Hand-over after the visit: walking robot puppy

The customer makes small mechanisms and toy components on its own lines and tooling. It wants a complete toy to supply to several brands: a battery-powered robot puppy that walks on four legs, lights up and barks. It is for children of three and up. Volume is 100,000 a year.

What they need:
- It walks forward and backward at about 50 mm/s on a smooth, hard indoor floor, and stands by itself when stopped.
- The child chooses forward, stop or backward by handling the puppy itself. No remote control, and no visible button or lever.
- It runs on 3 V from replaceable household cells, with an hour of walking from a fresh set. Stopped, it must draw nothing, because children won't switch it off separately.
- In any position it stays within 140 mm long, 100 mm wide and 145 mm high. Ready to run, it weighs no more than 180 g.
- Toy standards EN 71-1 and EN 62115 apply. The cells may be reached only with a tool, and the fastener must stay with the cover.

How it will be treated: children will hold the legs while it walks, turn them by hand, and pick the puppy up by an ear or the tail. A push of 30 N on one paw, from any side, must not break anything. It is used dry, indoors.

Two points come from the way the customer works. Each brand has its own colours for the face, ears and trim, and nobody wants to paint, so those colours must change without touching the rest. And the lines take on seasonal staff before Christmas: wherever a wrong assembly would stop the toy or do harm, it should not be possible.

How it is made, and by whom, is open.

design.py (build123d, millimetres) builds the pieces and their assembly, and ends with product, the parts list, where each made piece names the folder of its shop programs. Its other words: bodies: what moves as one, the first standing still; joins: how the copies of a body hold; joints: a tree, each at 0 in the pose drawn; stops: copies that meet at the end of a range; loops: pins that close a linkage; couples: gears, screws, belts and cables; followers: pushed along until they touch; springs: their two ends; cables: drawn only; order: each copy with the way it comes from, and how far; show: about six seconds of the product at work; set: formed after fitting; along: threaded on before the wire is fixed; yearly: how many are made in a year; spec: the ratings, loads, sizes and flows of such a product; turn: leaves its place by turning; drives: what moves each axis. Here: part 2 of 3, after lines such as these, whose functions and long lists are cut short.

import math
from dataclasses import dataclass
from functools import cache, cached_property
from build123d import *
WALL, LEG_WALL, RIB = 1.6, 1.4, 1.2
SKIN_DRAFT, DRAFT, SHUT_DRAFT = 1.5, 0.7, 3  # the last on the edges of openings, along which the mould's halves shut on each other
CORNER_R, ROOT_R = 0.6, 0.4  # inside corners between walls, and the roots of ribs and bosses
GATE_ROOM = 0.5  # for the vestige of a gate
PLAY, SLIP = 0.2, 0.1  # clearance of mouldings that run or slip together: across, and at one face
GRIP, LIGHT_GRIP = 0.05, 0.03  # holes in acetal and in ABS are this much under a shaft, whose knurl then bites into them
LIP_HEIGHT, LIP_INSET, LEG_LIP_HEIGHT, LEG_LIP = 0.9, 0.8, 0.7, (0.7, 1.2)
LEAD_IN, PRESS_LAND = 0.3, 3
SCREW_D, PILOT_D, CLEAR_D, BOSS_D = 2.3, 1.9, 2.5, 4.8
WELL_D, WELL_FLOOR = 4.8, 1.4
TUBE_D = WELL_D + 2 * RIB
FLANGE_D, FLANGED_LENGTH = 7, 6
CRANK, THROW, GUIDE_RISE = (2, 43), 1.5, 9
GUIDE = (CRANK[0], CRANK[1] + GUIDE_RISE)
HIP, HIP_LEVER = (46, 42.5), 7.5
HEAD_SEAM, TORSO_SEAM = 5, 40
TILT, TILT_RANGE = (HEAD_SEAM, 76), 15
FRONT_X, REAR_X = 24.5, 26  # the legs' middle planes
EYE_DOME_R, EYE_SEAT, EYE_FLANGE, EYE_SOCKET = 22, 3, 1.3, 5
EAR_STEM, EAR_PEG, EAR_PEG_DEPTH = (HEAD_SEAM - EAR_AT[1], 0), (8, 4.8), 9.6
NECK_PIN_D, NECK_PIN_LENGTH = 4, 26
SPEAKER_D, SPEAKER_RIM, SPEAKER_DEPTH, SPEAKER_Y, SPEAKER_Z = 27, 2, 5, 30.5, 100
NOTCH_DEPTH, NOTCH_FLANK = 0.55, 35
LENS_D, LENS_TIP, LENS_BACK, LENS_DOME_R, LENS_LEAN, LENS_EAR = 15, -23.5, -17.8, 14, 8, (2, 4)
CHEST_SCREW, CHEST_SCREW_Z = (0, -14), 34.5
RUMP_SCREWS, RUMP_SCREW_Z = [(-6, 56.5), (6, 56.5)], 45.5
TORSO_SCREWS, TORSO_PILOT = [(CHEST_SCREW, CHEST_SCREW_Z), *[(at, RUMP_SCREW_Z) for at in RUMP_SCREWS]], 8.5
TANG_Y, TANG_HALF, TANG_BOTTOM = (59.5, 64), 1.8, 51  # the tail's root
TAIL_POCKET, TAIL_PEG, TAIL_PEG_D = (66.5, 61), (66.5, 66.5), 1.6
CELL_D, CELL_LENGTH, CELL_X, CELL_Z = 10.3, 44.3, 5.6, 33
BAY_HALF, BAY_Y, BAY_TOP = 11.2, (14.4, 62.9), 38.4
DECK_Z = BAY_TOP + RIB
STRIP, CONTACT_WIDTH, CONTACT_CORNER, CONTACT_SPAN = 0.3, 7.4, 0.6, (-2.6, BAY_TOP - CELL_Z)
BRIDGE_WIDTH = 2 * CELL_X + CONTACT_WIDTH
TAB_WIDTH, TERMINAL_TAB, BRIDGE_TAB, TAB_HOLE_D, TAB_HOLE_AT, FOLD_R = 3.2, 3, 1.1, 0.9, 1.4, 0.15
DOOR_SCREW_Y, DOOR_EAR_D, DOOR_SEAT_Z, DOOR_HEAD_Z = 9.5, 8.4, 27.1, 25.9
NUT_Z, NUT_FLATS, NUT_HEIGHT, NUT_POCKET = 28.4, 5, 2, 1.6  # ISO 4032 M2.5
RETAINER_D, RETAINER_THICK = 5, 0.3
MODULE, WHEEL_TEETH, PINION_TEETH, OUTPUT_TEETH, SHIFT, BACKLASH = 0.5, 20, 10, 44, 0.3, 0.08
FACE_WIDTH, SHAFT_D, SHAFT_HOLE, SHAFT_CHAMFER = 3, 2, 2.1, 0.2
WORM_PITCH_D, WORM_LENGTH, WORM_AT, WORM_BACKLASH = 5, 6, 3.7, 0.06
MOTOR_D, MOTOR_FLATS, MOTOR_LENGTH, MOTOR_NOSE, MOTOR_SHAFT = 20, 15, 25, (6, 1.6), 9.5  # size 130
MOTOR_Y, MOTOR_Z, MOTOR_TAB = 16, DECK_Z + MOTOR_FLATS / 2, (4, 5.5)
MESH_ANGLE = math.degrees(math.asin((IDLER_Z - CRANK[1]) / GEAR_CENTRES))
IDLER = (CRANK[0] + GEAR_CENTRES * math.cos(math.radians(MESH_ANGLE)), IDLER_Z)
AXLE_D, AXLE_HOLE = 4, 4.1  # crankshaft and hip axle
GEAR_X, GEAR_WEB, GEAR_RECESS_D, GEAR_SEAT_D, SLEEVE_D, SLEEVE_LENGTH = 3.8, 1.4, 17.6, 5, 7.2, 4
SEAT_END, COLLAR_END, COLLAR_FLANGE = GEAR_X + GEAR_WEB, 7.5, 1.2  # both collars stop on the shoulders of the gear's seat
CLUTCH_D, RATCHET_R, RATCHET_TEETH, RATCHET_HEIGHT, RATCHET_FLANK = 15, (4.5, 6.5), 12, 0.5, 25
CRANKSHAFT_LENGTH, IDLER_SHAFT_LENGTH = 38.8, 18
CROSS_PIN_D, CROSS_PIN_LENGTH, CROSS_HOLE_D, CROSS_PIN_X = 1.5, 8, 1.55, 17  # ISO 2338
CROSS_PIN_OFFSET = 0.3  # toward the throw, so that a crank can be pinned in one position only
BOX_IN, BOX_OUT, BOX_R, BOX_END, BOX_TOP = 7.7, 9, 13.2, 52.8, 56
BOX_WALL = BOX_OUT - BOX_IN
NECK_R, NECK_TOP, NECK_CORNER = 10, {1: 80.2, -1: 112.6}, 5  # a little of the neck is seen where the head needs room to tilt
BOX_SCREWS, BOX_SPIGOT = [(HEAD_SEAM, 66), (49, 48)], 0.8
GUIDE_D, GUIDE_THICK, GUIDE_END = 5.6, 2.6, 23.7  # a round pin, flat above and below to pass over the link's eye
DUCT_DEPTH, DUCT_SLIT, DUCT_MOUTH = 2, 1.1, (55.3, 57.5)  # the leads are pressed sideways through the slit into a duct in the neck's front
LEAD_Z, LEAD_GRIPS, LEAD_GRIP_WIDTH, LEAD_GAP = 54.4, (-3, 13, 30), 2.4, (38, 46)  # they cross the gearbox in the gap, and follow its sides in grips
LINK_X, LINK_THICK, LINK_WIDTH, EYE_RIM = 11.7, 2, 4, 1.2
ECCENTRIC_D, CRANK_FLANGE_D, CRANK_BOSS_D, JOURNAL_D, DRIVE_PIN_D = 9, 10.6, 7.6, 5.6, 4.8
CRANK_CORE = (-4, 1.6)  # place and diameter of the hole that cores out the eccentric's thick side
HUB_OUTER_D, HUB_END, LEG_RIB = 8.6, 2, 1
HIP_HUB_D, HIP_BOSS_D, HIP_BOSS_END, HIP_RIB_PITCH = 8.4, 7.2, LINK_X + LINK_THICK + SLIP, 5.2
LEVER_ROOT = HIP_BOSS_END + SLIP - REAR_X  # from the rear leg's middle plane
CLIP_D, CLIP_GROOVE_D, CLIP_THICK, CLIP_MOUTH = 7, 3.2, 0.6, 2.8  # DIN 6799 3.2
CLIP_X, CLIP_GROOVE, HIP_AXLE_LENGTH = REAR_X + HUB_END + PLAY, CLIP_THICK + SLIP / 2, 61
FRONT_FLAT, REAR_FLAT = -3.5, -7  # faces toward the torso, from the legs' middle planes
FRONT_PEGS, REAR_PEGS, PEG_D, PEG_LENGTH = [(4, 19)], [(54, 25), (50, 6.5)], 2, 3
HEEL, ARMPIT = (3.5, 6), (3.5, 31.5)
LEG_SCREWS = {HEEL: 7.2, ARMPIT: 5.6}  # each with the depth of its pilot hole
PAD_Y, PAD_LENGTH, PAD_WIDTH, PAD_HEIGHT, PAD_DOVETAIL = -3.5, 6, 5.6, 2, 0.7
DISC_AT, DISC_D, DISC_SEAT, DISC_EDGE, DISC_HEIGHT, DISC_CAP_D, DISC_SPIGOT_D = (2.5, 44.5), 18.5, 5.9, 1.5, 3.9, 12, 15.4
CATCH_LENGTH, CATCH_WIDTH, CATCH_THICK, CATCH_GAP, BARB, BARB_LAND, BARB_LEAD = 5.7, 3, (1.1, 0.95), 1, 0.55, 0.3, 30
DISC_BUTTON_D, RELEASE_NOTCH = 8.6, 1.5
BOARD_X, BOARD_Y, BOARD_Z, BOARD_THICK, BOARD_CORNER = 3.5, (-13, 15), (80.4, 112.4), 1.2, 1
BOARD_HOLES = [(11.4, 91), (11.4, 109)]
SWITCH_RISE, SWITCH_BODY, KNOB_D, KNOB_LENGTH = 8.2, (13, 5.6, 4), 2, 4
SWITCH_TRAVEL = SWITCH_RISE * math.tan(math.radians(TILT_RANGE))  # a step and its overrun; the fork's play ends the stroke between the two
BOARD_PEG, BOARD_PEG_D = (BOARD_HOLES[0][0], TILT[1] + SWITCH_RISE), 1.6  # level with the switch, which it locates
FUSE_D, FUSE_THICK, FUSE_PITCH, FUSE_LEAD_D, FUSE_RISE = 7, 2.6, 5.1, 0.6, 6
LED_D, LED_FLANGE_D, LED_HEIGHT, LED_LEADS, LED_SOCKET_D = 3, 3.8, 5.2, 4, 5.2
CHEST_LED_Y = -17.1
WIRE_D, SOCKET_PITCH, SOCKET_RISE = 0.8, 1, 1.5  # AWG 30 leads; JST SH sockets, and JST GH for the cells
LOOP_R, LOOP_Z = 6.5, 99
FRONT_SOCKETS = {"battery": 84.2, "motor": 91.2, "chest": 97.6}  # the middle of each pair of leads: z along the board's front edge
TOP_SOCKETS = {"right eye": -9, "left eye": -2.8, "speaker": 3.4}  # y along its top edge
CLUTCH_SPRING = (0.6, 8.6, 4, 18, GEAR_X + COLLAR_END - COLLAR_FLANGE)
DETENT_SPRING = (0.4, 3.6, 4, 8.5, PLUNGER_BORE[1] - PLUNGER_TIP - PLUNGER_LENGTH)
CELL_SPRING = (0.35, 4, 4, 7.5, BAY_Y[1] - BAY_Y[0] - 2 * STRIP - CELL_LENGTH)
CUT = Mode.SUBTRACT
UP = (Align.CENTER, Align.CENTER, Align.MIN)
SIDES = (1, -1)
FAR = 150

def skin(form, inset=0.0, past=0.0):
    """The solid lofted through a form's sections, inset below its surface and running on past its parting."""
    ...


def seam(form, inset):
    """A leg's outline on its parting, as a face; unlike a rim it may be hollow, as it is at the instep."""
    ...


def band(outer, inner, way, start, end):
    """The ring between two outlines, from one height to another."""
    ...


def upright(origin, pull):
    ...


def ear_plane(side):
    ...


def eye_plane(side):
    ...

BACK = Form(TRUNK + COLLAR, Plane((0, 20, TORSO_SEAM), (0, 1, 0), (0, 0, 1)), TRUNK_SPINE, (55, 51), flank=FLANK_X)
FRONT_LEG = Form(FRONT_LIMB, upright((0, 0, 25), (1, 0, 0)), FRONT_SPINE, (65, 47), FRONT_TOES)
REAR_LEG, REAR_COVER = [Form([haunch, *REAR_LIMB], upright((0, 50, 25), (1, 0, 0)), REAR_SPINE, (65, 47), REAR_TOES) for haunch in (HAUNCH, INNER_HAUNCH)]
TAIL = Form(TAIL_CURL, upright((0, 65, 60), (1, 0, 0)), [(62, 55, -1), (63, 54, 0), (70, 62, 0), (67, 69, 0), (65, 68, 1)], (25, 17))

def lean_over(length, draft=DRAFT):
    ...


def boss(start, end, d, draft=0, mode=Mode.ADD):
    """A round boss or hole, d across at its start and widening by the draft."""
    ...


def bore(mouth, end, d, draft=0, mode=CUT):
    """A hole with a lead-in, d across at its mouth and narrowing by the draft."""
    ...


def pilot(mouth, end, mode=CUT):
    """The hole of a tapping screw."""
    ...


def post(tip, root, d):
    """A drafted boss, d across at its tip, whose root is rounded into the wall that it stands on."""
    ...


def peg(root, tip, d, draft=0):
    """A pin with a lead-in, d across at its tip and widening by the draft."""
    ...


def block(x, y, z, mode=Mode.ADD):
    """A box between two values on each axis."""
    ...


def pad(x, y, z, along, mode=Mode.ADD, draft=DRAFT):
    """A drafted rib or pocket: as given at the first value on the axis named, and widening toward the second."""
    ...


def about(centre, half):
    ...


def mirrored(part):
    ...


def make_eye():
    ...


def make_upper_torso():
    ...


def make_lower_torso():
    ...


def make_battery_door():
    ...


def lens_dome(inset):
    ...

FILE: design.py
@cache
def make_chest_lens():
    """Built about its back, looking along +z."""
    height = LENS_BACK - LENS_TIP
    with BuildPart() as room:
        boss((0, 0, 0), (0, 0, height), LENS_D - 2 * RIB, -DRAFT)
        add(lens_dome(RIB), mode=Mode.INTERSECT)
        boss((0, 0, 0), (0, 0, height), LED_SOCKET_D, DRAFT, CUT)
    with BuildPart() as lens:
        boss((0, 0, 0), (0, 0, 2 * height), LENS_D, -DRAFT)
        add(lens_dome(0), mode=Mode.INTERSECT)
        Box(LENS_D + 2 * (LENS_EAR[0] - GATE_ROOM), LENS_EAR[1], RIB, align=UP)
        add(room.part, mode=CUT)
        seat = LENS_BACK - CHEST_LED_Y + 1
        boss((0, 0, 0), (0, 0, seat), LED_SOCKET_D + 1, mode=CUT)
        bore((0, 0, seat), (0, 0, seat + LED_HEIGHT - 0.9), LED_D + PLAY)
    return lens.part


def tail_half():
    with BuildPart() as half:
        add(skin(TAIL))
        add(skin(BACK, -SLIP / 2), mode=CUT)
        block((0, TANG_HALF), TANG_Y, (TANG_BOTTOM, 58.5))
        boss((2.4, *TAIL_POCKET), (0, *TAIL_POCKET), 4, 15, CUT)
    return half.part


@cache
def make_left_tail():
    with BuildPart() as tail:
        add(tail_half())
        bore((0, *TAIL_PEG), (2, *TAIL_PEG), TAIL_PEG_D + PLAY)
    return tail.part


@cache
def make_right_tail():
    with BuildPart() as tail:
        add(mirrored(tail_half()))
        peg((0, *TAIL_PEG), (1.7, *TAIL_PEG), TAIL_PEG_D)
    return tail.part


def contact(width, run):
    """A battery contact about the height of the cells' axes, as fitted: its tab is folded back over the deck."""
    (bottom, top), deck = CONTACT_SPAN, DECK_Z - CELL_Z
    with BuildPart() as plate:
        with BuildSketch():
            with Locations((0, (top + bottom) / 2)):
                RectangleRounded(width, top - bottom, CONTACT_CORNER)
            with Locations((0, top)):
                Rectangle(TAB_WIDTH, 2 * (deck - FOLD_R - top))
        extrude(amount=STRIP)
        revolve(plate.faces().sort_by(Axis.Y)[-1], Axis((0, deck - FOLD_R, -FOLD_R), (-1, 0, 0)), 90)
        with BuildSketch(Plane((0, deck, -FOLD_R), x_dir=(1, 0, 0), z_dir=(0, 1, 0))) as tab:
            Rectangle(TAB_WIDTH, run, align=(Align.CENTER, Align.MIN))
            fillet(tab.vertices().group_by(Axis.Y)[-1], CONTACT_CORNER)
            if run > TAB_HOLE_AT:  # for a lead
                with Locations((0, TAB_HOLE_AT)):
                    Circle(TAB_HOLE_D / 2, mode=CUT)
        extrude(amount=STRIP)
    return plate.part


def make_terminal():
    return contact(CONTACT_WIDTH, TERMINAL_TAB)


def make_bridge():
    return contact(BRIDGE_WIDTH, BRIDGE_TAB)


# ======== Legs: each left one is built about its middle plane


def pad_outline(grow):
    """The sole pad from the side: a dovetail."""
    with BuildSketch() as outline:
        half, top = PAD_LENGTH / 2 + grow, PAD_HEIGHT + grow
        Polygon((PAD_Y - half, -grow), (PAD_Y + half, -grow), (PAD_Y + half + PAD_DOVETAIL, top), (PAD_Y - half - PAD_DOVETAIL, top), align=None)
    return outline.sketch


def sole_floor(way):
    pad((-way, way * 12), about(PAD_Y, PAD_LENGTH / 2 + PAD_DOVETAIL + RIB), (-1, PAD_HEIGHT + RIB), "x")


def sole_groove():
    extrude(Plane.YZ * pad_outline(SLIP / 2), amount=(PAD_WIDTH + SLIP) / 2, both=True)


def leg_lip(form):
    """On a cover: the inner half of its wall runs on into the leg's shell."""
    with BuildPart() as ring:
        add(band(seam(form, LEG_LIP[0]), seam(form, LEG_LIP[1]), form.parting.z_dir, 0, LEG_LIP_HEIGHT))
        if form is FRONT_LEG:
            block((-2, 2), about(PAD_Y, PAD_LENGTH / 2 + PAD_DOVETAIL + RIB + 2 * PLAY), (-1, PAD_HEIGHT + RIB), CUT)
    add(ring.part)


def leg_rebate(form):
    with BuildPart() as groove:
        add(band(seam(form, LEG_LIP[0] - SLIP / 2), seam(form, LEG_WALL + 1), form.parting.z_dir, -LEG_LIP_HEIGHT, LEG_LIP_HEIGHT + SLIP))
        if form is FRONT_LEG:
            block((-2, 2), about(PAD_Y, PAD_LENGTH / 2 + PAD_DOVETAIL + RIB + PLAY), (-1, PAD_HEIGHT + RIB), CUT)
    add(groove.part, mode=CUT)


def peg_sockets(places):
    for at in places:
        depth = PEG_LENGTH + (2 if at[1] > HEEL[1] + 1 else 5)  # a paw is wider than a shank
        bore((0, *at), (depth, *at), PEG_D + PLAY + SLIP / 2, DRAFT, Mode.ADD)


@cache
def make_left_front_leg():
    with BuildPart() as room:
        add(skin(FRONT_LEG, LEG_WALL, 0.5))
        with BuildPart(mode=CUT):
            sole_floor(1)
            for at in [*LEG_SCREWS, *FRONT_PEGS]:
                boss((0, *at), (12, *at), BOSS_D, DRAFT)
            boss((DISC_SEAT - LEG_WALL, *DISC_AT), (12, *DISC_AT), DISC_D + 8)
            boss((DISC_SEAT - CATCH_LENGTH, *DISC_AT), (12, *DISC_AT), DISC_SPIGOT_D + 2 * RIB, DRAFT)  # collar for the disc's catches
    with BuildPart() as leg:
        add(skin(FRONT_LEG))
        add(room.part, mode=CUT)
        leg_rebate(FRONT_LEG)
        with BuildPart(mode=CUT):
            sole_groove()
            peg_sockets(FRONT_PEGS)
            for at, depth in LEG_SCREWS.items():
                pilot((0, *at), (depth, *at), Mode.ADD)
            boss((DISC_SEAT, *DISC_AT), (12, *DISC_AT), DISC_D + PLAY, 3)
            bore((DISC_SEAT, *DISC_AT), (0, *DISC_AT), DISC_SPIGOT_D + PLAY + 2 * lean_over(CATCH_LENGTH), DRAFT, Mode.ADD)
    return leg.part


def torso_side(flat, inset):
    """All that lies beyond a leg's face toward the torso; lower down it slopes away under the belly."""
    with BuildPart() as beyond:
        with BuildSketch(Plane.XZ):
            Polygon((flat + inset, 70), (-20, 70), (-20, 12 - inset), (flat - 15 + inset, 12 - inset), (flat + inset, 29 - inset / 2), align=None)
        extrude(amount=FAR, both=True)
    return beyond.part


@cache
def make_left_front_cover():
    pivot = (CRANK[0], CRANK[1] - THROW)
    with BuildPart() as room:
        add(mirrored(skin(FRONT_LEG, LEG_WALL, 0.5)))
        with BuildPart(mode=CUT):
            add(torso_side(FRONT_FLAT, LEG_WALL))
            sole_floor(-1)
            for at in LEG_SCREWS:
                boss((0, *at), (-12, *at), TUBE_D, DRAFT)
            pad((-0.5, -12), (-20, 20), about(pivot[1], LEG_RIB / 2), "x")  # ribs brace the hub
            pad((-0.5, -12), about(ARMPIT[0], LEG_RIB / 2), (ARMPIT[1], pivot[1]), "x")
            for at in FRONT_PEGS:
                boss((0, *at), (-12, *at), PEG_D + 1, DRAFT)
            block((-12, GUIDE_END - FRONT_X), about(GUIDE[0], GUIDE_D / 2 + LEG_WALL), (pivot[1], 60))
    with BuildPart() as cover:
        add(mirrored(skin(FRONT_LEG)))
        add(torso_side(FRONT_FLAT, 0), mode=CUT)
        add(room.part, mode=CUT)
        with BuildPart():
            boss((HUB_END, *pivot), (FRONT_FLAT, *pivot), HUB_OUTER_D, DRAFT)
            for at in FRONT_PEGS:
                peg((0, *at), (PEG_LENGTH, *at), PEG_D)
        with BuildPart(mode=CUT):
            sole_groove()
            bore((FRONT_FLAT, *pivot), (HUB_END, *pivot), JOURNAL_D + PLAY + SLIP, DRAFT, Mode.ADD)
            with BuildSketch(Plane.YZ):
                with Locations((GUIDE[0], GUIDE[1] - THROW)):
                    RectangleRounded(GUIDE_D + PLAY + SLIP / 2, 2 * THROW + GUIDE_THICK + 4 * PLAY, 0.8)
            extrude(amount=FRONT_FLAT)
            for at in LEG_SCREWS:
                boss((-WELL_FLOOR, *at), (-12, *at), WELL_D, DRAFT)
                boss((0, *at), (-WELL_FLOOR, *at), CLEAR_D)
        leg_lip(FRONT_LEG)
        # a pin pushed in here, behind the shoulder, frees the disc and so the crank screw
        block((LIP_HEIGHT, -RELEASE_NOTCH), (DISC_AT[0] + DISC_D / 2, 20), about(DISC_AT[1], RELEASE_NOTCH / 2), CUT)
    return cover.part


@cache
def make_left_rear_leg():
    with BuildPart() as room:
        add(skin(REAR_LEG, LEG_WALL, 0.5))
        for at in REAR_PEGS:
            boss((0, *at), (12, *at), BOSS_D, DRAFT, CUT)
    with BuildPart() as leg:
        add(skin(REAR_LEG))
        add(room.part, mode=CUT)
        with BuildPart(mode=CUT):
            peg_sockets(REAR_PEGS)
        leg_rebate(REAR_LEG)
    return leg.part


def lever_outline():
    """From the side: the arm between a rear leg's hub and its drive pin."""
    big, small = HIP_HUB_D / 2, DRIVE_PIN_D / 2 + SLIP / 2
    y, z = polar(1, math.asin((big - small) / HIP_LEVER))
    with BuildSketch() as outline:
        with BuildLine():
            ends = [[(HIP[0] + side * r * y, HIP[1] + rise + r * z) for side in SIDES] for r, rise in ((big, 0), (small, HIP_LEVER))]
            ThreePointArc(ends[0][0], (HIP[0], HIP[1] - big), ends[0][1])
            ThreePointArc(ends[1][0], (HIP[0], HIP[1] + HIP_LEVER + small), ends[1][1])
            for low, high in zip(*ends):
                Line(low, high)
        make_face()
    return outline.sketch


def lever_core(grow=0.0):
    """The slot that cores the lever out, from inside the leg."""
    width = DRIVE_PIN_D - 2 * LEG_WALL
    span = HIP_LEVER - (HIP_HUB_D + width) / 2 - 2 * LEAD_IN
    with BuildPart() as slot:
        with BuildSketch(Plane.YZ.offset(LEVER_ROOT + LEG_WALL - grow)):
            with Locations((HIP[0], HIP[1] + HIP_LEVER - span / 2)):
                SlotCenterToCenter(span, width + 2 * grow, rotation=90)
        extrude(amount=REAR_FLAT - LEVER_ROOT + PLAY + grow, taper=-DRAFT)
    return slot.part


def hip_web():
    """A rear cover's flat wall, with the hub and the ribs that carry a side load on the paw into it."""
    floor = REAR_FLAT + LEG_WALL
    with BuildPart() as web:
        block((-20, floor), (20, 70), (26, 70))
        for side in SIDES:
            pad((-0.5, floor), about(HIP[0] + side * HIP_RIB_PITCH / 2, LEG_RIB / 2), (28, 60), "x")
        pad((-0.5, floor), (25, 65), about(HIP[1], LEG_RIB / 2), "x")
        boss((HUB_END, *HIP), (floor, *HIP), HIP_HUB_D, DRAFT)
        fillet([edge for edge in web.edges().filter_by_position(Axis.X, floor - SLIP, floor + SLIP) if 21 < edge.center().Y < 69 and 27 < edge.center().Z < 69], ROOT_R)
    return web.part


def hip_lever():
    """The arm and drive pin on a rear cover's flat wall."""
    pin = (HIP[0], HIP[1] + HIP_LEVER)
    with BuildPart() as lever:
        extrude(Plane.YZ.offset(LEVER_ROOT) * lever_outline(), amount=REAR_FLAT - LEVER_ROOT, dir=(1, 0, 0), taper=-DRAFT)
        with BuildPart() as drive:
            boss((LEVER_ROOT, *pin), (LINK_X - REAR_X, *pin), DRIVE_PIN_D)
            chamfer(drive.edges().sort_by(Axis.X)[0], 2 * LEAD_IN)
    return lever.part


@cache
def make_left_rear_cover():
    with BuildPart() as room:
        add(mirrored(skin(REAR_COVER, LEG_WALL, 0.5)))
        with BuildPart(mode=CUT):
            add(hip_web())
            for at in REAR_PEGS:
                boss((0, *at), (-12, *at), PEG_D + 1, DRAFT)
    with BuildPart() as cover:
        add(mirrored(skin(REAR_COVER)))
        block((-20, REAR_FLAT), (20, 70), (24, 70), CUT)
        add(room.part, mode=CUT)
        with BuildPart():
            add(hip_lever())
            boss((HUB_END, *HIP), (0, *HIP), HIP_HUB_D, DRAFT)
            for at in REAR_PEGS:
                peg((0, *at), (PEG_LENGTH, *at), PEG_D)
        with BuildPart(mode=CUT):
            bore((LEVER_ROOT, *HIP), (HUB_END, *HIP), AXLE_D + PLAY + 2 * lean_over(HUB_END - LEVER_ROOT, 0.5), 0.5, Mode.ADD)
            add(lever_core())
        leg_lip(REAR_LEG)
    return cover.part


def make_right_front_leg():
    return mirrored(make_left_front_leg())


def make_right_front_cover():
    return mirrored(make_left_front_cover())


def make_right_rear_leg():
    return mirrored(make_left_rear_leg())


def make_right_rear_cover():
    return mirrored(make_left_rear_cover())


def make_paw_pad():
    with BuildPart() as sole:
        extrude(Plane.YZ * pad_outline(0), amount=PAD_WIDTH / 2, both=True)
    return sole.part


def catch_outline():
    """One of the disc's two catches, from the side: a square ledge that no pull cams out, and a lead-in."""
    face, ledge = DISC_SPIGOT_D / 2 - SLIP, -CATCH_LENGTH - 1.5 * SLIP
    end = ledge - BARB_LAND - BARB / math.tan(math.radians(BARB_LEAD))
    return [(face - CATCH_THICK[0], 0), (face - CATCH_THICK[1], end), (face, end), (face + BARB, ledge - BARB_LAND), (face + BARB, ledge), (face, ledge), (face, 0)]


def make_shoulder_disc():
    r, cap, button, spigot = DISC_D / 2, DISC_CAP_D / 2, DISC_BUTTON_D / 2, DISC_SPIGOT_D / 2
    step = DISC_HEIGHT - 1.6
    with BuildPart() as disc:
        with BuildSketch(Plane.XZ):
            with BuildLine():
                Polyline((0, DISC_HEIGHT - WALL), (cap - 2, DISC_HEIGHT - WALL - 0.3), (spigot - RIB, 0.8), (spigot - RIB, -LEG_WALL), (spigot - LEAD_IN, -LEG_WALL), (spigot, LEAD_IN - LEG_WALL), (spigot, 0), (r, 0), (r - 0.1, DISC_EDGE - 0.6))
                SagittaArc((r - 0.1, DISC_EDGE - 0.6), (cap + 0.4, step), -0.45)
                Line((cap + 0.4, step), (cap, step))
                SagittaArc((cap, step), (cap - 1, step + 0.9), -0.2)
                Polyline((cap - 1, step + 0.9), (button + 0.2, step + 1), (button, step + 1.3))
                TangentArc((0, DISC_HEIGHT), (button, step + 1.3), tangent=(1, 0))
                Line((0, DISC_HEIGHT), (0, DISC_HEIGHT - WALL))
            make_face()
        revolve(axis=Axis.Z)
        block((-r, r), about(0, CATCH_WIDTH / 2 + CATCH_GAP), (-LEG_WALL, 0), CUT)
        with BuildSketch(Plane.XZ):
            Polygon(*catch_outline(), align=None)
            mirror(about=Plane.YZ)
        extrude(amount=CATCH_WIDTH / 2, both=True)
    return disc.part


# ======== Drive


def gearbox_outline(side):
    """The motor's housing and the neck; the round for the output gear comes on top."""
    with BuildSketch() as outline:
        with Locations((CRANK[0], DECK_Z)):
            Rectangle(BOX_END - CRANK[0], BOX_TOP - DECK_Z, align=Align.MIN)
        with Locations((TILT[0] - NECK_R, CRANK[1])):
            Rectangle(2 * NECK_R, NECK_TOP[side] - CRANK[1], align=Align.MIN)
        fillet(outline.vertices().group_by(Axis.X)[-1], 2)
    return outline.sketch


def motor_bed(wall):
    """The part of the motor's round that stands out past the gearbox's side, grown by a wall."""
    with BuildPart() as bed:
        boss((0, MOTOR_Y - SLIP / 2 - wall, MOTOR_Z), (0, MOTOR_Y + MOTOR_LENGTH + SLIP + wall, MOTOR_Z), MOTOR_D + SLIP + 2 * wall)
        split(bisect_by=Plane.YZ.offset(BOX_IN))
        block((0, BOX_OUT + 3), (0, BOX_END), (0, DECK_Z + PLAY), CUT)
    return bed.part


def neck_corners(inset):
    """What lies outside the neck's two rounded corners, or outside their inner faces."""
    x, y = (half + PLAY - NECK_CORNER for half in (BOX_OUT, NECK_R))
    with BuildPart() as corners:
        for way in SIDES:
            centre = TILT[0] + way * y
            block((x, x + NECK_CORNER), (centre, centre + way * NECK_CORNER), (BOX_TOP + 1 - inset, 120))
            boss((x, centre, 50), (x, centre, 120), 2 * (NECK_CORNER - inset), mode=CUT)
    return corners.part


def gearbox_blank(side):
    with BuildPart() as blank:
        boss((0, *CRANK), (BOX_OUT, *CRANK), 2 * BOX_R, -SKIN_DRAFT)
        fillet(blank.edges().sort_by(Axis.X)[-1], CORNER_R + BOX_WALL)
        extrude(Plane.YZ * gearbox_outline(side), amount=BOX_OUT, taper=DRAFT)
        add(neck_corners(0), mode=CUT)
        if side > 0:  # this half's neck is open at the top
            split(bisect_by=Plane((0, 0, NECK_TOP[side]), z_dir=(lean_over(1, SHUT_DRAFT), 0, 1)), keep=Keep.BOTTOM)
    return blank.part


def gearbox_openings(side):
    """Notches in a half's rim, all open to the parting."""
    front, motor_end = TILT[0] - NECK_R, MOTOR_Y + MOTOR_LENGTH + SLIP
    notches = [
        (BOX_OUT, (BAY_Y[0] - RIB - 0.3, MOTOR_Y + 4), (CRANK[1] - BOX_R, DECK_Z + 1.5 * PLAY)),  # round the battery bay and the bridge's tab
        (BOX_IN, (MOTOR_Y + 2, HIP[0] + AXLE_D / 2 + PLAY), (DECK_Z - 1, DECK_Z + 2)),  # under the motor
        (FACE_WIDTH / 2 + 3 * PLAY, (IDLER[0], MOTOR_Y), (BOX_TOP - PLAY, BOX_TOP + 1.8)),  # behind the worm wheel
        (BOX_IN, (front - 1, front + BOX_WALL + 0.6), DUCT_MOUTH),
        (MOTOR_TAB[0] + 1.5, (motor_end - 2, motor_end + 4), (BOX_TOP - 2, BOX_TOP + 1)),  # over the motor's tabs
    ]
    if side > 0:
        notches.append((DUCT_SLIT, (front - 1, front + BOX_WALL + 1), (DUCT_MOUTH[1] - 1, NECK_TOP[side] + 1)))
    with BuildPart() as openings:
        for depth, y, z in notches:
            pad((depth, 0), y, z, "x", draft=SHUT_DRAFT)
    return openings.part


def duct_wall(side):
    """From the side: the floor and the back of the leads' duct, which shut it off from the gears."""
    back = TILT[0] - NECK_R + BOX_WALL + DUCT_DEPTH
    with BuildSketch() as wall:
        with Locations(CRANK):
            Circle(BOX_R)
        with Locations((back, CRANK[1])):
            Rectangle(RIB, NECK_TOP[1] - CRANK[1] + (5 if side > 0 else 0), align=Align.MIN)
        with Locations((back + RIB, CRANK[1] + BOX_R / 2)):
            Rectangle(NECK_R, FAR, align=(Align.MAX, Align.MIN), mode=Mode.INTERSECT)
        with Locations(CRANK):
            Circle(BOX_R - BOX_WALL, mode=CUT)
    return wall.sketch


def guide_pin():
    with BuildPart() as pin:
        peg((BOX_OUT, *GUIDE), (GUIDE_END, *GUIDE), GUIDE_D, DRAFT)
        pad((GUIDE_END, BOX_OUT), about(GUIDE[0], GUIDE_D), about(GUIDE[1], GUIDE_THICK / 2 - SLIP / 2), "x", Mode.INTERSECT)
    return pin.part


def gearbox_half(side):
    """What both halves share, built on the +x side."""
    with BuildPart() as room:
        with BuildSketch(Plane.YZ):
            add(gearbox_outline(side))
            with Locations(CRANK):
                Circle(BOX_R)
            offset(amount=-BOX_WALL, kind=Kind.INTERSECTION)
            if side > 0:  # this half's neck is open at the top
                with Locations((TILT[0], NECK_TOP[side])):
                    Rectangle(2 * (NECK_R - BOX_WALL), 4 * BOX_WALL)
            add(duct_wall(side), mode=CUT)
        extrude(amount=BOX_IN, taper=DRAFT)
        fillet(room.edges().group_by(Axis.X)[-1], CORNER_R)
        add(neck_corners(BOX_WALL), mode=CUT)
    with BuildPart() as half:
        add(gearbox_blank(side))
        add(room.part, mode=CUT)
        pad((FACE_WIDTH / 2 + 3 * PLAY, 0), (IDLER[0], MOTOR_Y - BOX_WALL), (IDLER[1] - 2, BOX_TOP + 1), "x", CUT)  # room for the worm wheel

        # motor cradle: the can lies in a bulge of the side wall, its nose in a bulkhead
        pad((0, BOX_IN), (MOTOR_Y - BOX_WALL + 0.1, MOTOR_Y - SLIP - 0.1), (DECK_Z + 0.3, BOX_TOP - 0.3), "x")
        root = (BOX_IN, MOTOR_Y - BOX_WALL, MOTOR_Z)
        fillet(half.edges().filter_by(Axis.Z).sort_by_distance(root)[0], ROOT_R)
        boss((0, MOTOR_Y, MOTOR_Z), (0, MOTOR_Y - 2, MOTOR_Z), MOTOR_NOSE[0] + SLIP, mode=CUT)
        pad((BOX_IN, 0), (MOTOR_Y - SLIP / 2, HIP[0] + AXLE_D / 2), (DECK_Z - 1, MOTOR_Z), "x", CUT)
        add(motor_bed(RIB))
        add(motor_bed(0), mode=CUT)

        pad((NUT_FLATS / 2, 0), (DOOR_SCREW_Y + 1.8, BAY_Y[0] - RIB), (NUT_Z + NUT_HEIGHT + 2 * PLAY, CELL_Z + 2.8), "x")  # keeps the door's nut in its pocket
        add(gearbox_openings(side), mode=CUT)

        with BuildPart():
            for y in LEAD_GRIPS:  # grips for the leads
                for way in SIDES:
                    pad((LINK_X - 0.5, BOX_OUT - 0.5), about(y, LEAD_GRIP_WIDTH / 2), about(LEAD_Z + way * (DUCT_SLIT + 0.9) / 2, 0.45), "x")

            # crankshaft bearing, guide pin, and the hip axle's boss, on which the link rests against its backing until the leg is on
            post((LINK_X - PLAY, *CRANK), (BOX_OUT, *CRANK), CRANK_BOSS_D)
            add(guide_pin())
            post((HIP_BOSS_END, *HIP), (BOX_OUT, *HIP), HIP_BOSS_D)
            pad((BOX_OUT, HIP_BOSS_END), about(HIP[0], HIP_BOSS_D), (20, DECK_Z + lean_over(BOX_OUT)), "x", CUT)
            block((BOX_OUT, LINK_X - PLAY), (HIP[0] - 4, HIP[0] + 0.5), about(HIP[1] + HIP_LEVER, RIB / 2))

            # neck: boss for the pin, and a pad behind the detent's notches
            post((0, *TILT), (BOX_IN, *TILT), NECK_PIN_D + 2 * BOX_WALL)
            pad((0, BOX_IN - 1), (TILT[0] + NECK_R - 2.2, TILT[0] + NECK_R - 0.5), about(TILT[1], 3.5), "x")
        with BuildPart(mode=CUT):
            bore((BOX_IN, *CRANK), (LINK_X, *CRANK), AXLE_HOLE, mode=Mode.ADD)
            boss((BOX_IN - 1, *HIP), (HIP_BOSS_END, *HIP), AXLE_HOLE if side > 0 else AXLE_D - LIGHT_GRIP)
            bore((BOX_IN, *HIP), (HIP_BOSS_END - PRESS_LAND, *HIP), AXLE_D + PLAY, DRAFT, Mode.ADD)
            bore((BOX_OUT, *TILT), (0, *TILT), NECK_PIN_D + (PLAY if side > 0 else -LIGHT_GRIP), mode=Mode.ADD)
            bore((0, *TILT), (BOX_OUT - PRESS_LAND, *TILT), NECK_PIN_D + 2 * PLAY, DRAFT, Mode.ADD)
        spread = 2 / math.tan(math.radians(NOTCH_FLANK))
        with BuildPart(mode=CUT):
            for angle in (-TILT_RANGE, 0, TILT_RANGE):  # the detent's notches
                with BuildSketch(Plane.YZ):
                    with Locations(Pos(*TILT) * Rot(0, 0, angle) * Pos(NECK_R - NOTCH_DEPTH, 0)):
                        Polygon((0, 0), (2, -spread), (2, spread), align=None)
                extrude(amount=BOX_OUT, taper=-DRAFT)
    return half.part


@cache
def make_left_gearbox():
    thrust = GEAR_X + FACE_WIDTH + PLAY
    with BuildPart() as half:
        add(gearbox_half(1))
        with BuildPart():
            boss((thrust, *IDLER), (BOX_IN, *IDLER), SHAFT_D + 2 * RIB, DRAFT)
            for at in BOX_SCREWS:
                post((-BOX_SPIGOT, *at), (BOX_IN, *at), BOSS_D)
        with BuildPart(mode=CUT):
            bore((thrust, *IDLER), (BOX_OUT, *IDLER), SHAFT_HOLE, mode=Mode.ADD)
            for at in BOX_SCREWS:
                pilot((-BOX_SPIGOT, *at), (BOX_IN, *at), Mode.ADD)
    return half.part


@cache
def make_right_gearbox():
    thrust, seat = FACE_WIDTH / 2 + PLAY, BOARD_PEG_D / 2 + LEG_RIB / 2
    with BuildPart() as half:
        add(gearbox_half(-1))
        with BuildPart():
            for at in BOX_SCREWS:
                post((0, *at), (BOX_IN, *at), TUBE_D)
            block((0, BOX_IN), (0, BOX_END - BOX_WALL / 2), (0, FAR), Mode.INTERSECT)  # the rear tube ends in the end wall
            post((thrust, *IDLER), (BOX_IN, *IDLER), SHAFT_D + 2 * RIB)
            for at in BOARD_HOLES:
                boss((-BOARD_X, *at), (BOX_IN, *at), BOSS_D, DRAFT)
            pad((-BOARD_X, BOX_IN), (BOARD_PEG[0] - seat, TILT[0] + NECK_R - BOX_WALL + 2 * PLAY), about(BOARD_PEG[1], seat), "x")
            peg((-BOARD_X, *BOARD_PEG), (SLIP - BOARD_X - BOARD_THICK, *BOARD_PEG), BOARD_PEG_D)
        with BuildPart(mode=CUT):
            bore((thrust, *IDLER), (BOX_OUT, *IDLER), SHAFT_D - LIGHT_GRIP, mode=Mode.ADD)
            bore((thrust, *IDLER), (BOX_OUT - PRESS_LAND, *IDLER), SHAFT_D + PLAY, DRAFT, Mode.ADD)
            for at in BOX_SCREWS:
                boss((0, *at), (BOX_SPIGOT, *at), BOSS_D + PLAY)
                boss((BOX_SPIGOT + WELL_FLOOR, *at), (BOX_OUT, *at), WELL_D, DRAFT)
                boss((0, *at), (BOX_IN, *at), CLEAR_D)
            for at in BOARD_HOLES:
                pilot((-BOARD_X, *at), (BOX_IN - 1, *at), Mode.ADD)
        mirror(about=Plane.YZ, mode=Mode.REPLACE)
    return half.part


def polar(radius, angle):
    return radius * math.cos(angle), radius * math.sin(angle)


def gear_outline(teeth, shift, phase):
    """Involute teeth of 20 degrees, one of them pointing along the phase angle."""
    pressure, pitch = math.radians(20), MODULE * teeth / 2
    base, tip, root = pitch * math.cos(pressure), pitch + MODULE * (1 + shift), pitch - MODULE * (1.25 - shift)
    thick = MODULE * (math.pi / 2 + 2 * shift * math.tan(pressure)) - BACKLASH
    foot = max(base, root)

    def half(r):
        roll = math.acos(base / max(r, base))
        return thick / (2 * pitch) + math.tan(pressure) - pressure - math.tan(roll) + roll

    a, step = math.radians(phase), 2 * math.pi / teeth
    with BuildLine() as tooth:
        for side in SIDES:
            ThreePointArc(*[polar(r, a + side * half(r)) for r in (foot, (foot + tip) / 2, tip)])
            if root < foot:
                Line(polar(root, a + side * half(root)), polar(foot, a + side * half(foot)))
        ThreePointArc(polar(tip, a - half(tip)), polar(tip, a), polar(tip, a + half(tip)))
        ThreePointArc(polar(root, a + half(root)), polar(root, a + step / 2), polar(root, a + step - half(root)))
    with BuildSketch() as outline:
        make_face([edge.rotate(Axis.Z, 360 * k / teeth) for k in range(teeth) for edge in tooth.edges()])
    return outline.sketch

@cache
def make_worm():
    """Single start, right hand; a groove lies under the wheel's lowest tooth."""
    lead, pitch, flank = math.pi * MODULE, WORM_PITCH_D / 2, math.tan(math.radians(20))
    tip, root = pitch + MODULE, pitch - 1.25 * MODULE
    phase = -math.pi / 2 - 2 * math.pi * (MOTOR_Y - WORM_AT - IDLER[0]) / lead

    def half(r):
        return 2 * math.pi * (lead / 4 - WORM_BACKLASH / 2 + (pitch - r) * flank) / lead

    with BuildSketch() as section:
        with BuildLine():
            for side in SIDES:
                Spline(*[polar(r, phase + side * half(r)) for r in (root + (tip - root) * k / 8 for k in range(9))])
            ThreePointArc(*[polar(tip, phase + k * half(tip)) for k in (-1, 0, 1)])
            ThreePointArc(polar(root, phase + half(root)), polar(root, phase + math.pi), polar(root, phase - half(root)))
        make_face()
    with BuildPart() as worm:
        add(Solid.extrude_linear_with_rotation(section.face(), (0, 0, 0), (0, 0, WORM_LENGTH), 360 * WORM_LENGTH / lead))
        with BuildSketch(Plane.XZ):
            ease = tip - root + PLAY
            Polygon((0, 0), (root - SLIP, 0), (tip + SLIP, ease), (tip + SLIP, WORM_LENGTH - ease), (root - SLIP, WORM_LENGTH), (0, WORM_LENGTH), align=None)
        revolve(axis=Axis.Z, mode=Mode.INTERSECT)
        bore((0, 0, 0), (0, 0, WORM_LENGTH), SHAFT_D - GRIP)
    return worm.part


@cache
def make_idler_gear():
    end = GEAR_X + FACE_WIDTH
    with BuildPart() as gear:
        extrude(gear_outline(WHEEL_TEETH, 0, -90), amount=FACE_WIDTH / 2, both=True)
        extrude(gear_outline(PINION_TEETH, SHIFT, MESH_ANGLE + 180 + 180 / PINION_TEETH), amount=end)
        bore((0, 0, -FACE_WIDTH / 2), (0, 0, end), SHAFT_HOLE)
    return gear.part


def ratchet(z, mode, grow=0.0):
    """Radial V teeth that stand on a level."""
    half = RATCHET_HEIGHT / math.tan(math.radians(RATCHET_FLANK))
    with BuildPart() as tooth:
        with BuildSketch(upright((RATCHET_R[0] - grow, 0, z), (1, 0, 0))):
            Polygon((0, -half), (RATCHET_HEIGHT, 0), (0, half), align=None)
        extrude(amount=RATCHET_R[1] - RATCHET_R[0] + 2 * grow)
    with PolarLocations(0, RATCHET_TEETH):
        add(tooth.part, mode=mode)


@cache
def make_output_gear():
    """Free on its round seat: under overload it rides up the ratchet, against the spring, and stays in mesh."""
    with BuildPart() as gear:
        extrude(gear_outline(OUTPUT_TEETH, -SHIFT, MESH_ANGLE), amount=FACE_WIDTH)
        boss((0, 0, GEAR_WEB), (0, 0, FACE_WIDTH), GEAR_RECESS_D, DRAFT, CUT)
        peg((0, 0, 0), (0, 0, -SLEEVE_LENGTH), SLEEVE_D - SLIP, DRAFT)
        bore((0, 0, GEAR_WEB), (0, 0, -SLEEVE_LENGTH), GEAR_SEAT_D + PLAY)
        ratchet(GEAR_WEB, Mode.ADD)
    return gear.part


def make_clutch_collar():
    """Pressed on the crankshaft, in the output gear's recess; its face has the ratchet's grooves."""
    with BuildPart() as collar:
        Cylinder(CLUTCH_D / 2, COLLAR_END - SEAT_END, align=UP)
        bore((0, 0, 0), (0, 0, COLLAR_END - SEAT_END), AXLE_D - GRIP)
        ratchet(0, CUT, PLAY)
    return collar.part


def make_spring_collar():
    shoulder = COLLAR_END - SEAT_END
    with BuildPart() as collar:
        Cylinder(CLUTCH_SPRING[1] / 2, COLLAR_FLANGE, align=UP)
        peg((0, 0, COLLAR_FLANGE), (0, 0, shoulder + 1), SLEEVE_D)
        boss((0, 0, shoulder), (0, 0, shoulder + 1), GEAR_SEAT_D + PLAY, mode=CUT)
        bore((0, 0, shoulder), (0, 0, 0), AXLE_D - GRIP)
    return collar.part


def shaft(length, d=SHAFT_D):
    with BuildPart() as rod:
        Cylinder(d / 2, length)
        chamfer(rod.edges().filter_by(GeomType.CIRCLE), SHAFT_CHAMFER)
    return rod.part


def make_crankshaft():
    with BuildPart() as rod:
        add(shaft(CRANKSHAFT_LENGTH, AXLE_D))
        Cylinder(GEAR_SEAT_D / 2, 2 * SEAT_END)
        for side in SIDES:
            at = (-side * CROSS_PIN_OFFSET, side * CROSS_PIN_X)
            boss((-AXLE_D, *at), (AXLE_D, *at), CROSS_HOLE_D, mode=CUT)
    return rod.part


def make_hip_axle():
    with BuildPart() as rod:
        add(shaft(HIP_AXLE_LENGTH, AXLE_D))
        for side in SIDES:
            groove = (0, 0, side * CLIP_X), (0, 0, side * (CLIP_X + CLIP_GROOVE))
            boss(*groove, 2 * AXLE_D, mode=CUT)
            boss(*groove, CLIP_GROOVE_D)
    return rod.part


def make_idler_shaft():
    return shaft(IDLER_SHAFT_LENGTH)


def make_neck_pin():
    return shaft(NECK_PIN_LENGTH, NECK_PIN_D)


@cache
def make_crank():
    """Along z from the gearbox's middle; the throw points along -y."""
    flange, shoulder, tip = LINK_X + LINK_THICK + PLAY, FRONT_X + FRONT_FLAT - SLIP, FRONT_X + HUB_END + PLAY
    shaft_end = CRANKSHAFT_LENGTH / 2
    with BuildPart() as crank:
        boss((0, -THROW, flange), (0, -THROW, flange + RIB), CRANK_FLANGE_D)
        peg((0, -THROW, flange), (0, -THROW, LINK_X - SLIP), ECCENTRIC_D)
        boss((0, -THROW, shoulder), (0, -THROW, flange), ECCENTRIC_D - PLAY, DRAFT)
        peg((0, -THROW, shoulder), (0, -THROW, tip), JOURNAL_D)
        boss((0, -THROW, shoulder + LEAD_IN), (0, -THROW, shoulder), JOURNAL_D, 45)  # eases the journal's root
        bore((0, 0, LINK_X - SLIP), (0, 0, shaft_end), AXLE_HOLE)
        boss((0, CRANK_CORE[0], LINK_X - SLIP), (0, CRANK_CORE[0], shaft_end), CRANK_CORE[1], -DRAFT, CUT)
        boss((-ECCENTRIC_D, -CROSS_PIN_OFFSET, CROSS_PIN_X), (ECCENTRIC_D, -CROSS_PIN_OFFSET, CROSS_PIN_X), CROSS_PIN_D - GRIP, mode=CUT)
        pilot((0, -THROW, tip), (0, -THROW, tip - FLANGED_LENGTH - 0.5))
    return crank.part


LINK_LENGTH = math.dist((CRANK[0], CRANK[1] - THROW), (HIP[0], HIP[1] + HIP_LEVER))


def make_link():
    with BuildPart() as link:
        with BuildSketch():
            Circle((ECCENTRIC_D + PLAY) / 2 + EYE_RIM)
            with Locations((LINK_LENGTH, 0)):
                Circle((DRIVE_PIN_D + PLAY) / 2 + EYE_RIM)
            Rectangle(LINK_LENGTH, LINK_WIDTH, align=(Align.MIN, Align.CENTER))
        extrude(amount=LINK_THICK)
        for x, d in ((0, ECCENTRIC_D), (LINK_LENGTH, DRIVE_PIN_D)):
            bore((x, 0, LINK_THICK), (x, 0, 0), d + PLAY)
    return link.part


def coil(spring):
    wire, outer, _, _, fitted = spring
    with BuildPart() as tube:
        Cylinder(outer / 2, fitted, align=UP)
        Cylinder(outer / 2 - wire, fitted, align=UP, mode=CUT)
    return tube.part


def make_clutch_spring():
    return coil(CLUTCH_SPRING)


def make_detent_spring():
    return coil(DETENT_SPRING)


def make_cell_spring():
    return coil(CELL_SPRING)


def make_board():
    """In its own plane x and y are the puppy's y and z."""
    with BuildPart() as board:
        with BuildSketch():
            with Locations((sum(BOARD_Y) / 2, sum(BOARD_Z) / 2)):
                RectangleRounded(BOARD_Y[1] - BOARD_Y[0], BOARD_Z[1] - BOARD_Z[0], BOARD_CORNER)
            with Locations(*BOARD_HOLES):
                Circle(CLEAR_D / 2, mode=CUT)
            with Locations(BOARD_PEG):
                Circle((BOARD_PEG_D + SLIP) / 2, mode=CUT)
        extrude(amount=BOARD_THICK)
    return board.part


# ======== Bought parts


def pan_screw(d, length, head_d, head_height, point, flange_d=0):
    with BuildPart() as screw:
        if flange_d:
            Cylinder(flange_d / 2, 0.6, align=UP)
        Cylinder(head_d / 2, head_height, align=UP)
        fillet(screw.edges().sort_by(Axis.Z)[-1], head_height * 0.4)
        boss((0, 0, 0), (0, 0, point - length), d)
        boss((0, 0, point - length), (0, 0, -length), d, -25)
        with Locations((0, 0, head_height)):
            for angle in (0, 90):
                Box(head_d * 0.55, 0.5, head_height, rotation=(0, 0, angle), mode=CUT)
    return screw.part


def make_screw():
    return pan_screw(SCREW_D, 8, 4.4, 1.9, 1.8)


def make_short_screw():
    return pan_screw(SCREW_D, 6, 4.4, 1.9, 1.8)


def make_cross_pin():
    with BuildPart() as pin:
        Cylinder(CROSS_PIN_D / 2, CROSS_PIN_LENGTH, align=UP)
        chamfer(pin.edges().filter_by(GeomType.CIRCLE), 0.15)
    return pin.part


def make_hip_clip():
    with BuildPart() as clip:
        with BuildSketch():
            Circle(CLIP_D / 2)
            Circle(CLIP_GROOVE_D / 2, mode=CUT)
            Rectangle(CLIP_D, CLIP_MOUTH, align=(Align.MIN, Align.CENTER), mode=CUT)
        extrude(amount=CLIP_THICK)
    return clip.part


def make_fuse():
    """It stands on its long lead, in the plus terminal's tab; the cropped one takes the red lead."""
    centre = (-FUSE_PITCH / 2, 0, FUSE_RISE)
    with BuildPart() as fuse:
        with Locations(centre):
            Cylinder(FUSE_D / 2, FUSE_THICK, rotation=(90, 0, 0))
        fillet(fuse.edges().filter_by(GeomType.CIRCLE), 0.8)
        for x, end in ((0, 0), (-FUSE_PITCH, 1)):
            boss((x, 0, end), (x, 0, FUSE_RISE), FUSE_LEAD_D)
    return fuse.part


def make_flanged_screw():
    return pan_screw(SCREW_D, FLANGED_LENGTH, 4.2, 1.9, 1.2, FLANGE_D)


def make_door_screw():
    return pan_screw(2.5, 5, 5, 2.1, 0.3)


def make_door_nut():
    with BuildPart() as nut:
        with BuildSketch():
            RegularPolygon(NUT_FLATS / 2, 6, major_radius=False)
            Circle(1.25, mode=CUT)
        extrude(amount=NUT_HEIGHT)
    return nut.part


def make_door_retainer():
    with BuildPart() as washer:
        Cylinder(RETAINER_D / 2, RETAINER_THICK, align=UP)
        Cylinder(1.25, RETAINER_THICK, align=UP, mode=CUT)
    return washer.part


def make_cell():
    with BuildPart() as cell:
        Cylinder(CELL_D / 2, CELL_LENGTH - 1.2, align=UP)
        chamfer(cell.edges().filter_by(GeomType.CIRCLE), 0.4)
        Cylinder(1.85, CELL_LENGTH, align=UP)
    return cell.part


def make_motor():
    with BuildPart() as motor:
        with BuildSketch():
            Circle(MOTOR_D / 2)
            Rectangle(MOTOR_D, MOTOR_FLATS, mode=Mode.INTERSECT)
        extrude(amount=-MOTOR_LENGTH)
        Cylinder(MOTOR_NOSE[0] / 2, MOTOR_NOSE[1], align=UP)
        boss((0, 0, -MOTOR_LENGTH), (0, 0, -MOTOR_LENGTH - 2), 10)
        for side in SIDES:
            block(about(side * MOTOR_TAB[0], 0.15), about(MOTOR_TAB[1], 0.9), (-MOTOR_LENGTH, -MOTOR_LENGTH - 3.5))
        boss((0, 0, MOTOR_NOSE[1]), (0, 0, -MOTOR_LENGTH - 1), SHAFT_D + 0.06, mode=CUT)
    return motor.part


def make_motor_shaft():
    with BuildPart() as rotor:
        peg((0, 0, -MOTOR_LENGTH - 0.9), (0, 0, MOTOR_SHAFT), SHAFT_D)
    return rotor.part


def make_motor_capacitor():
    """Its two leads lie across the motor's tabs."""
    with BuildPart() as capacitor:
        Box(4, 2.6, 1.6)
        fillet(capacitor.edges(), 0.7)
        boss((0.15 - MOTOR_TAB[0], 0, 0), (MOTOR_TAB[0] - 0.15, 0, 0), 0.5)
    return capacitor.part


def make_speaker():
    """The face that sounds lies on z = 0 and looks down."""
    with BuildPart() as speaker:
        Cylinder(SPEAKER_D / 2, SPEAKER_RIM, align=UP)
        Cylinder(6.5, SPEAKER_DEPTH, align=UP)
        Cone(SPEAKER_D / 2 - 1.5, 5, 1, align=UP, mode=CUT)
        block((-4, 4), (8, 11), (SPEAKER_RIM, SPEAKER_RIM + 0.6))
    return speaker.part


def make_led():
    """Its leads are bent out flat and cropped."""
    with BuildPart() as led:
        Cylinder(LED_D / 2, LED_HEIGHT, align=UP)
        fillet(led.edges().sort_by(Axis.Z)[-1], LED_D / 2 - 0.1)
        Cylinder(LED_FLANGE_D / 2, 1, align=UP)
        for side in SIDES:
            block((side, side * LED_LEADS), (-0.25, 0.25), (-0.5, 0))
    return led.part


def make_switch():
    with BuildPart() as switch:
        Box(*SWITCH_BODY, align=UP)
        block(about(0, SWITCH_TRAVEL + 2), (-1.55, 1.55), (1, SWITCH_BODY[2] - 0.4), CUT)
        block(about(0, SWITCH_TRAVEL + KNOB_D / 2 + PLAY), about(0, KNOB_D / 2 + SLIP), (1, SWITCH_BODY[2]), CUT)
    return switch.part


def make_switch_slider():
    with BuildPart() as slider:
        block((-2, 2), (-1.5, 1.5), (1.05, SWITCH_BODY[2] - 0.45))
        peg((0, 0, 2), (0, 0, SWITCH_BODY[2] + KNOB_LENGTH), KNOB_D)
    return slider.part


# ======== Places


def across(x, at=(0, 0), side=1):
    """A piece's z along the puppy's x (or -x), with its x along y."""
    return Plane((x, *at), x_dir=(0, side, 0), z_dir=(side, 0, 0)).location


def facing(at, way, x_dir=None):
    return Plane(at, x_dir=x_dir, z_dir=way).location


def crank_pin(side):
    """The left crank stands at the bottom of its turn, the right one at the top."""
    # the cranks are opposed, so with upright legs the right front paw is lifted by twice the throw
    return CRANK[0], CRANK[1] - side * THROW


def hip_angle(side):
    """How far its link turns a rear leg from upright."""
    dy, dz = crank_pin(side)[0] - HIP[0], crank_pin(side)[1] - HIP[1]
    span = math.hypot(dy, dz)
    return math.degrees(math.atan2(-dy, dz) - math.acos((span**2 + HIP_LEVER**2 - LINK_LENGTH**2) / (2 * span * HIP_LEVER)))


def drive_pin(side):
    angle = math.radians(hip_angle(side))
    return HIP[0] - HIP_LEVER * math.sin(angle), HIP[1] + HIP_LEVER * math.cos(angle)


def front_place(side):
    return Pos(side * FRONT_X, 0, (1 - side) * THROW)


def rear_place(side):
    return Pos(side * REAR_X, *HIP) * Rot(hip_angle(side), 0, 0) * Pos(0, -HIP[0], -HIP[1])


def link_place(side):
    along = Vector(0, *drive_pin(side)) - Vector(0, *crank_pin(side))
    return facing((side * LINK_X, *crank_pin(side)), (side, 0, 0), along)


def crank_place(side):
    return facing((0, *CRANK), (side, 0, 0), REARWARD)


def ear_screw_place(side):
    stem = ear_plane(side).from_local_coords((side * EAR_STEM[0], EAR_STEM[1], -EAR_PEG_DEPTH))
    return facing(stem, -ear_plane(side).z_dir)


def eye_led_place(side):
    return eye_plane(side).location * Pos(0, 0, -EYE_SOCKET - 1) * Rot(0, 0, 90)


FORWARD, REARWARD, RISING, FALLING, LEFTWARD, RIGHTWARD = (0, -1, 0), (0, 1, 0), (0, 0, 1), (0, 0, -1), (1, 0, 0), (-1, 0, 0)
MOTOR_PLACE = facing((0, MOTOR_Y, MOTOR_Z), FORWARD, LEFTWARD)
SWITCH_AT = (TILT[0], TILT[1] + SWITCH_RISE)
TAB_Y, TAB_Z = MOTOR_Y + MOTOR_LENGTH, MOTOR_Z + MOTOR_TAB[1]
CELL_ENDS = (BAY_Y[0] + STRIP, BAY_Y[1] - STRIP)
TERMINAL_Y = BAY_Y[1] + FOLD_R + TAB_HOLE_AT


# ======== Leads: each is a list of (body, point, heading)

SOCKET_X = BOARD_X + BOARD_THICK + SOCKET_RISE


def up_the_neck(lane, socket, pin):
    """Through the duct, forward between mast and board, and round to a socket on the board's front edge."""
    apart = SOCKET_PITCH * (2 if socket == "motor" else 1)  # the motor's plug has a blank way in the middle
    y, z, x = TILT[0] - NECK_R + BOX_WALL + DUCT_DEPTH / 2, FRONT_SOCKETS[socket] + pin * apart / 2, BOARD_X / 2 - pin / 2
    front, drop = BOARD_Y[0] - 0.5, 3.5
    rise = {"battery": [], "motor": [("torso", (x - 1, y + 0.6, z - 5), (0.7, 0, 1))], "chest": [("torso", (lane, y + 2.2, z - 11), RISING), ("torso", (x, y + 1.5, z - 5), RISING)]}
    return [
        ("torso", (lane, y, DUCT_MOUTH[1] + 2), RISING),
        ("torso", (lane, y, NECK_TOP[1] - 1), RISING),
        *rise[socket],
        ("torso", (x, y - 3.5, z - 1.5), FORWARD),
        ("torso", (x, front, z - drop), FORWARD),
        ("torso", ((x + SOCKET_X) / 2, front - 2.7, z - drop / 2), (SOCKET_X - x, 0, drop)),
        ("torso", (SOCKET_X, front, z), REARWARD),
    ]


def along_the_gearbox(side, pin):
    """Off the gearbox's roof, along its side in the grips, and round its front corner to the duct's mouth."""
    x, front, roof = side * (BOX_OUT + 1 + pin * 0.45), TILT[0] - NECK_R, BOX_TOP + WIRE_D
    return [
        ("torso", (side * (BOX_IN + 0.5), sum(LEAD_GAP) / 2 + pin * 0.7 - 1.5, roof), (side, -0.8, 0)),
        ("torso", (x, LEAD_GRIPS[-1] + 3, LEAD_Z), FORWARD),
        *[("torso", (x, y, LEAD_Z), FORWARD) for y in (LEAD_GRIPS[1], LEAD_GRIPS[0] - 1.5)],
        ("torso", (side * 6.5, front - 3.3 - pin / 2, LEAD_Z + 1), (-side, 0, 0.2)),
        ("torso", (side * (2.3 - pin / 2), front, sum(DUCT_MOUTH) / 2), (0, 1, 0.2)),
    ]


def battery_lead(pin):
    """The red lead starts at the fuse, the black one at the minus terminal."""
    start = (CELL_X - FUSE_PITCH, TERMINAL_Y - WIRE_D / 2, DECK_Z + 1.5) if pin > 0 else (-CELL_X, TERMINAL_Y, DECK_Z + STRIP + WIRE_D / 2)
    return [
        ("torso", start, FORWARD if pin > 0 else (1, -0.3, 0.5)),
        ("torso", (pin / 2, RUMP_SCREWS[0][1] + 1.5, 45), (0, -1, 1.5)),
        ("torso", (pin / 2, BOX_END + 2.2, BOX_TOP - 3), (0, -0.3, 1)),
        ("torso", (pin / 2, BOX_END - 2, BOX_TOP + WIRE_D), FORWARD),
        *along_the_gearbox(1, pin),
        *up_the_neck(2.3 - pin / 2, "battery", pin),
    ]


def motor_lead(pin):
    start = ("torso", (-pin * (MOTOR_TAB[0] - 0.55), TAB_Y + 1.5 - pin / 2, TAB_Z + 0.5), RISING)
    over = ("torso", (-MOTOR_TAB[0] - 2.2 if pin > 0 else 0, TAB_Y + 1, BOX_TOP + WIRE_D), (-1, -0.1, 0))
    return [start, over, *along_the_gearbox(-1, pin), *up_the_neck(pin / 2 - 2.3, "motor", pin)]


def chest_lead(pin):
    lane = -pin / 2
    return [
        ("torso", (-pin * (LED_LEADS - 0.3), CHEST_LED_Y + 0.9, TORSO_SEAM), (0, 0.3, 1)),
        ("torso", (-pin * LED_LEADS, CHEST_SCREW[1] + 2.5, 50.5), (0, 0.4, 1)),
        ("torso", (lane, TILT[0] - NECK_R, sum(DUCT_MOUTH) / 2), (0, 1, 0.3)),
        *up_the_neck(lane, "chest", pin),
    ]


def service_loop(xs, y, start, turn, quarters, pin):
    """Spare lead, coiled in the head: it lets a shell lie open beside the neck while it is plugged in, and takes up the tilt."""
    r, points = LOOP_R + pin / 2, []
    for k in range(quarters + 1):
        dy, dz = polar(1, math.radians(start + turn * 90 * k))
        points.append(("head", (xs[0] + (xs[1] - xs[0]) * k / quarters, y + r * dy, LOOP_Z + r * dz), (0, round(-turn * dz), round(turn * dy))))
    return points


def top_socket(socket, pin):
    y = TOP_SOCKETS[socket] + pin * SOCKET_PITCH / 2
    return [("torso", (SOCKET_X + 3, y, BOARD_Z[1] + 3.5), RIGHTWARD), ("torso", (SOCKET_X, y, BOARD_Z[1] + 0.5), FALLING)]


def eye_lead(side, pin):
    start = ("head", tuple((eye_led_place(side) * Pos(pin * (LED_LEADS - 0.5), 0, -0.9)).position), REARWARD)
    if side > 0:
        return [start, *service_loop((20, 14), -5, -90, 1, 5, -pin), *top_socket("left eye", pin)]
    z = BOARD_Z[1] - 6 + pin / 2
    round_the_mast = [("torso", (0, BOARD_Y[0] - 2, z), (1, -0.2, 0)), ("torso", (SOCKET_X + 6, BOARD_Y[0] + 3 + pin, BOARD_Z[1]), (0, 0.3, 1))]
    return [start, *service_loop((-20, -13), -3, -90, 1, 6, -pin), *round_the_mast, *top_socket("right eye", pin)]


def speaker_lead(pin):
    start = ("head", (pin * 2.5, SPEAKER_Y - SPEAKER_RIM - 1, SPEAKER_Z + 9.5), (1, -0.8, 0))
    return [start, *service_loop((12, 19), 18, 0, -1, 6, pin), *top_socket("speaker", pin)]


if __name__ == "__main__":
    screw, flanged_screw, led, cell, cell_spring = make_screw(), make_flanged_screw(), make_led(), make_cell(), make_cell_spring()
    eye, disc, paw_pad, crank, link, terminal = make_eye(), make_shoulder_disc(), make_paw_pad(), make_crank(), make_link(), make_terminal()
    short_screw, cross_pin, hip_clip = make_short_screw(), make_cross_pin(), make_hip_clip()
    assembly = Compound(children=[
        Pos() * make_lower_torso(),  # Lower torso-1
        Pos() * make_upper_torso(),  # Upper torso-1
        Pos() * make_battery_door(),  # Battery door-1
        facing((0, LENS_BACK, TORSO_SEAM), FORWARD, LEFTWARD) * make_chest_lens(),  # Chest lens-1
        Pos() * make_left_tail(),  # Left tail half-1
        Pos() * make_right_tail(),  # Right tail half-1
        facing((0, DOOR_SCREW_Y, DOOR_HEAD_Z), FALLING) * make_door_screw(),  # Door screw-1
        Pos(0, DOOR_SCREW_Y, NUT_Z) * make_door_nut(),  # Door nut-1
        Pos(0, DOOR_SCREW_Y, DOOR_SEAT_Z) * make_door_retainer(),  # Door screw retainer-1
        *[facing((*at, z), FALLING) * screw for at, z in TORSO_SCREWS],  # Torso screw
        *[facing((s * CELL_X, BAY_Y[1], CELL_Z), FORWARD, LEFTWARD) * terminal for s in SIDES],  # Terminal
        Pos(CELL_X, TERMINAL_Y + (TAB_HOLE_D - FUSE_LEAD_D) / 2, DECK_Z) * make_fuse(),  # Fuse-1
        facing((0, BAY_Y[0], CELL_Z), REARWARD, RIGHTWARD) * make_bridge(),  # Bridge-1
        facing((CELL_X, CELL_ENDS[0], CELL_Z), REARWARD) * cell_spring,  # Cell spring-1
        facing((-CELL_X, CELL_ENDS[1], CELL_Z), FORWARD) * cell_spring,  # Cell spring-2
        facing((CELL_X, CELL_ENDS[1] - CELL_LENGTH, CELL_Z), REARWARD) * cell,  # Cell-1
        facing((-CELL_X, CELL_ENDS[0] + CELL_LENGTH, CELL_Z), FORWARD) * cell,  # Cell-2
        facing((0, CHEST_LED_Y, TORSO_SEAM), FORWARD, LEFTWARD) * led,  # Chest LED-1
        Pos() * make_left_gearbox(),  # Left gearbox half-1
        Pos() * make_right_gearbox(),  # Right gearbox half-1
        *[across(-BOX_SPIGOT - WELL_FLOOR, at, -1) * screw for at in BOX_SCREWS],  # Gearbox screw
        MOTOR_PLACE * make_motor(),  # Motor-1
        MOTOR_PLACE * make_motor_shaft(),  # Motor shaft-1
        Pos(0, TAB_Y + 3, TAB_Z + 0.4) * make_motor_capacitor(),  # Motor capacitor-1
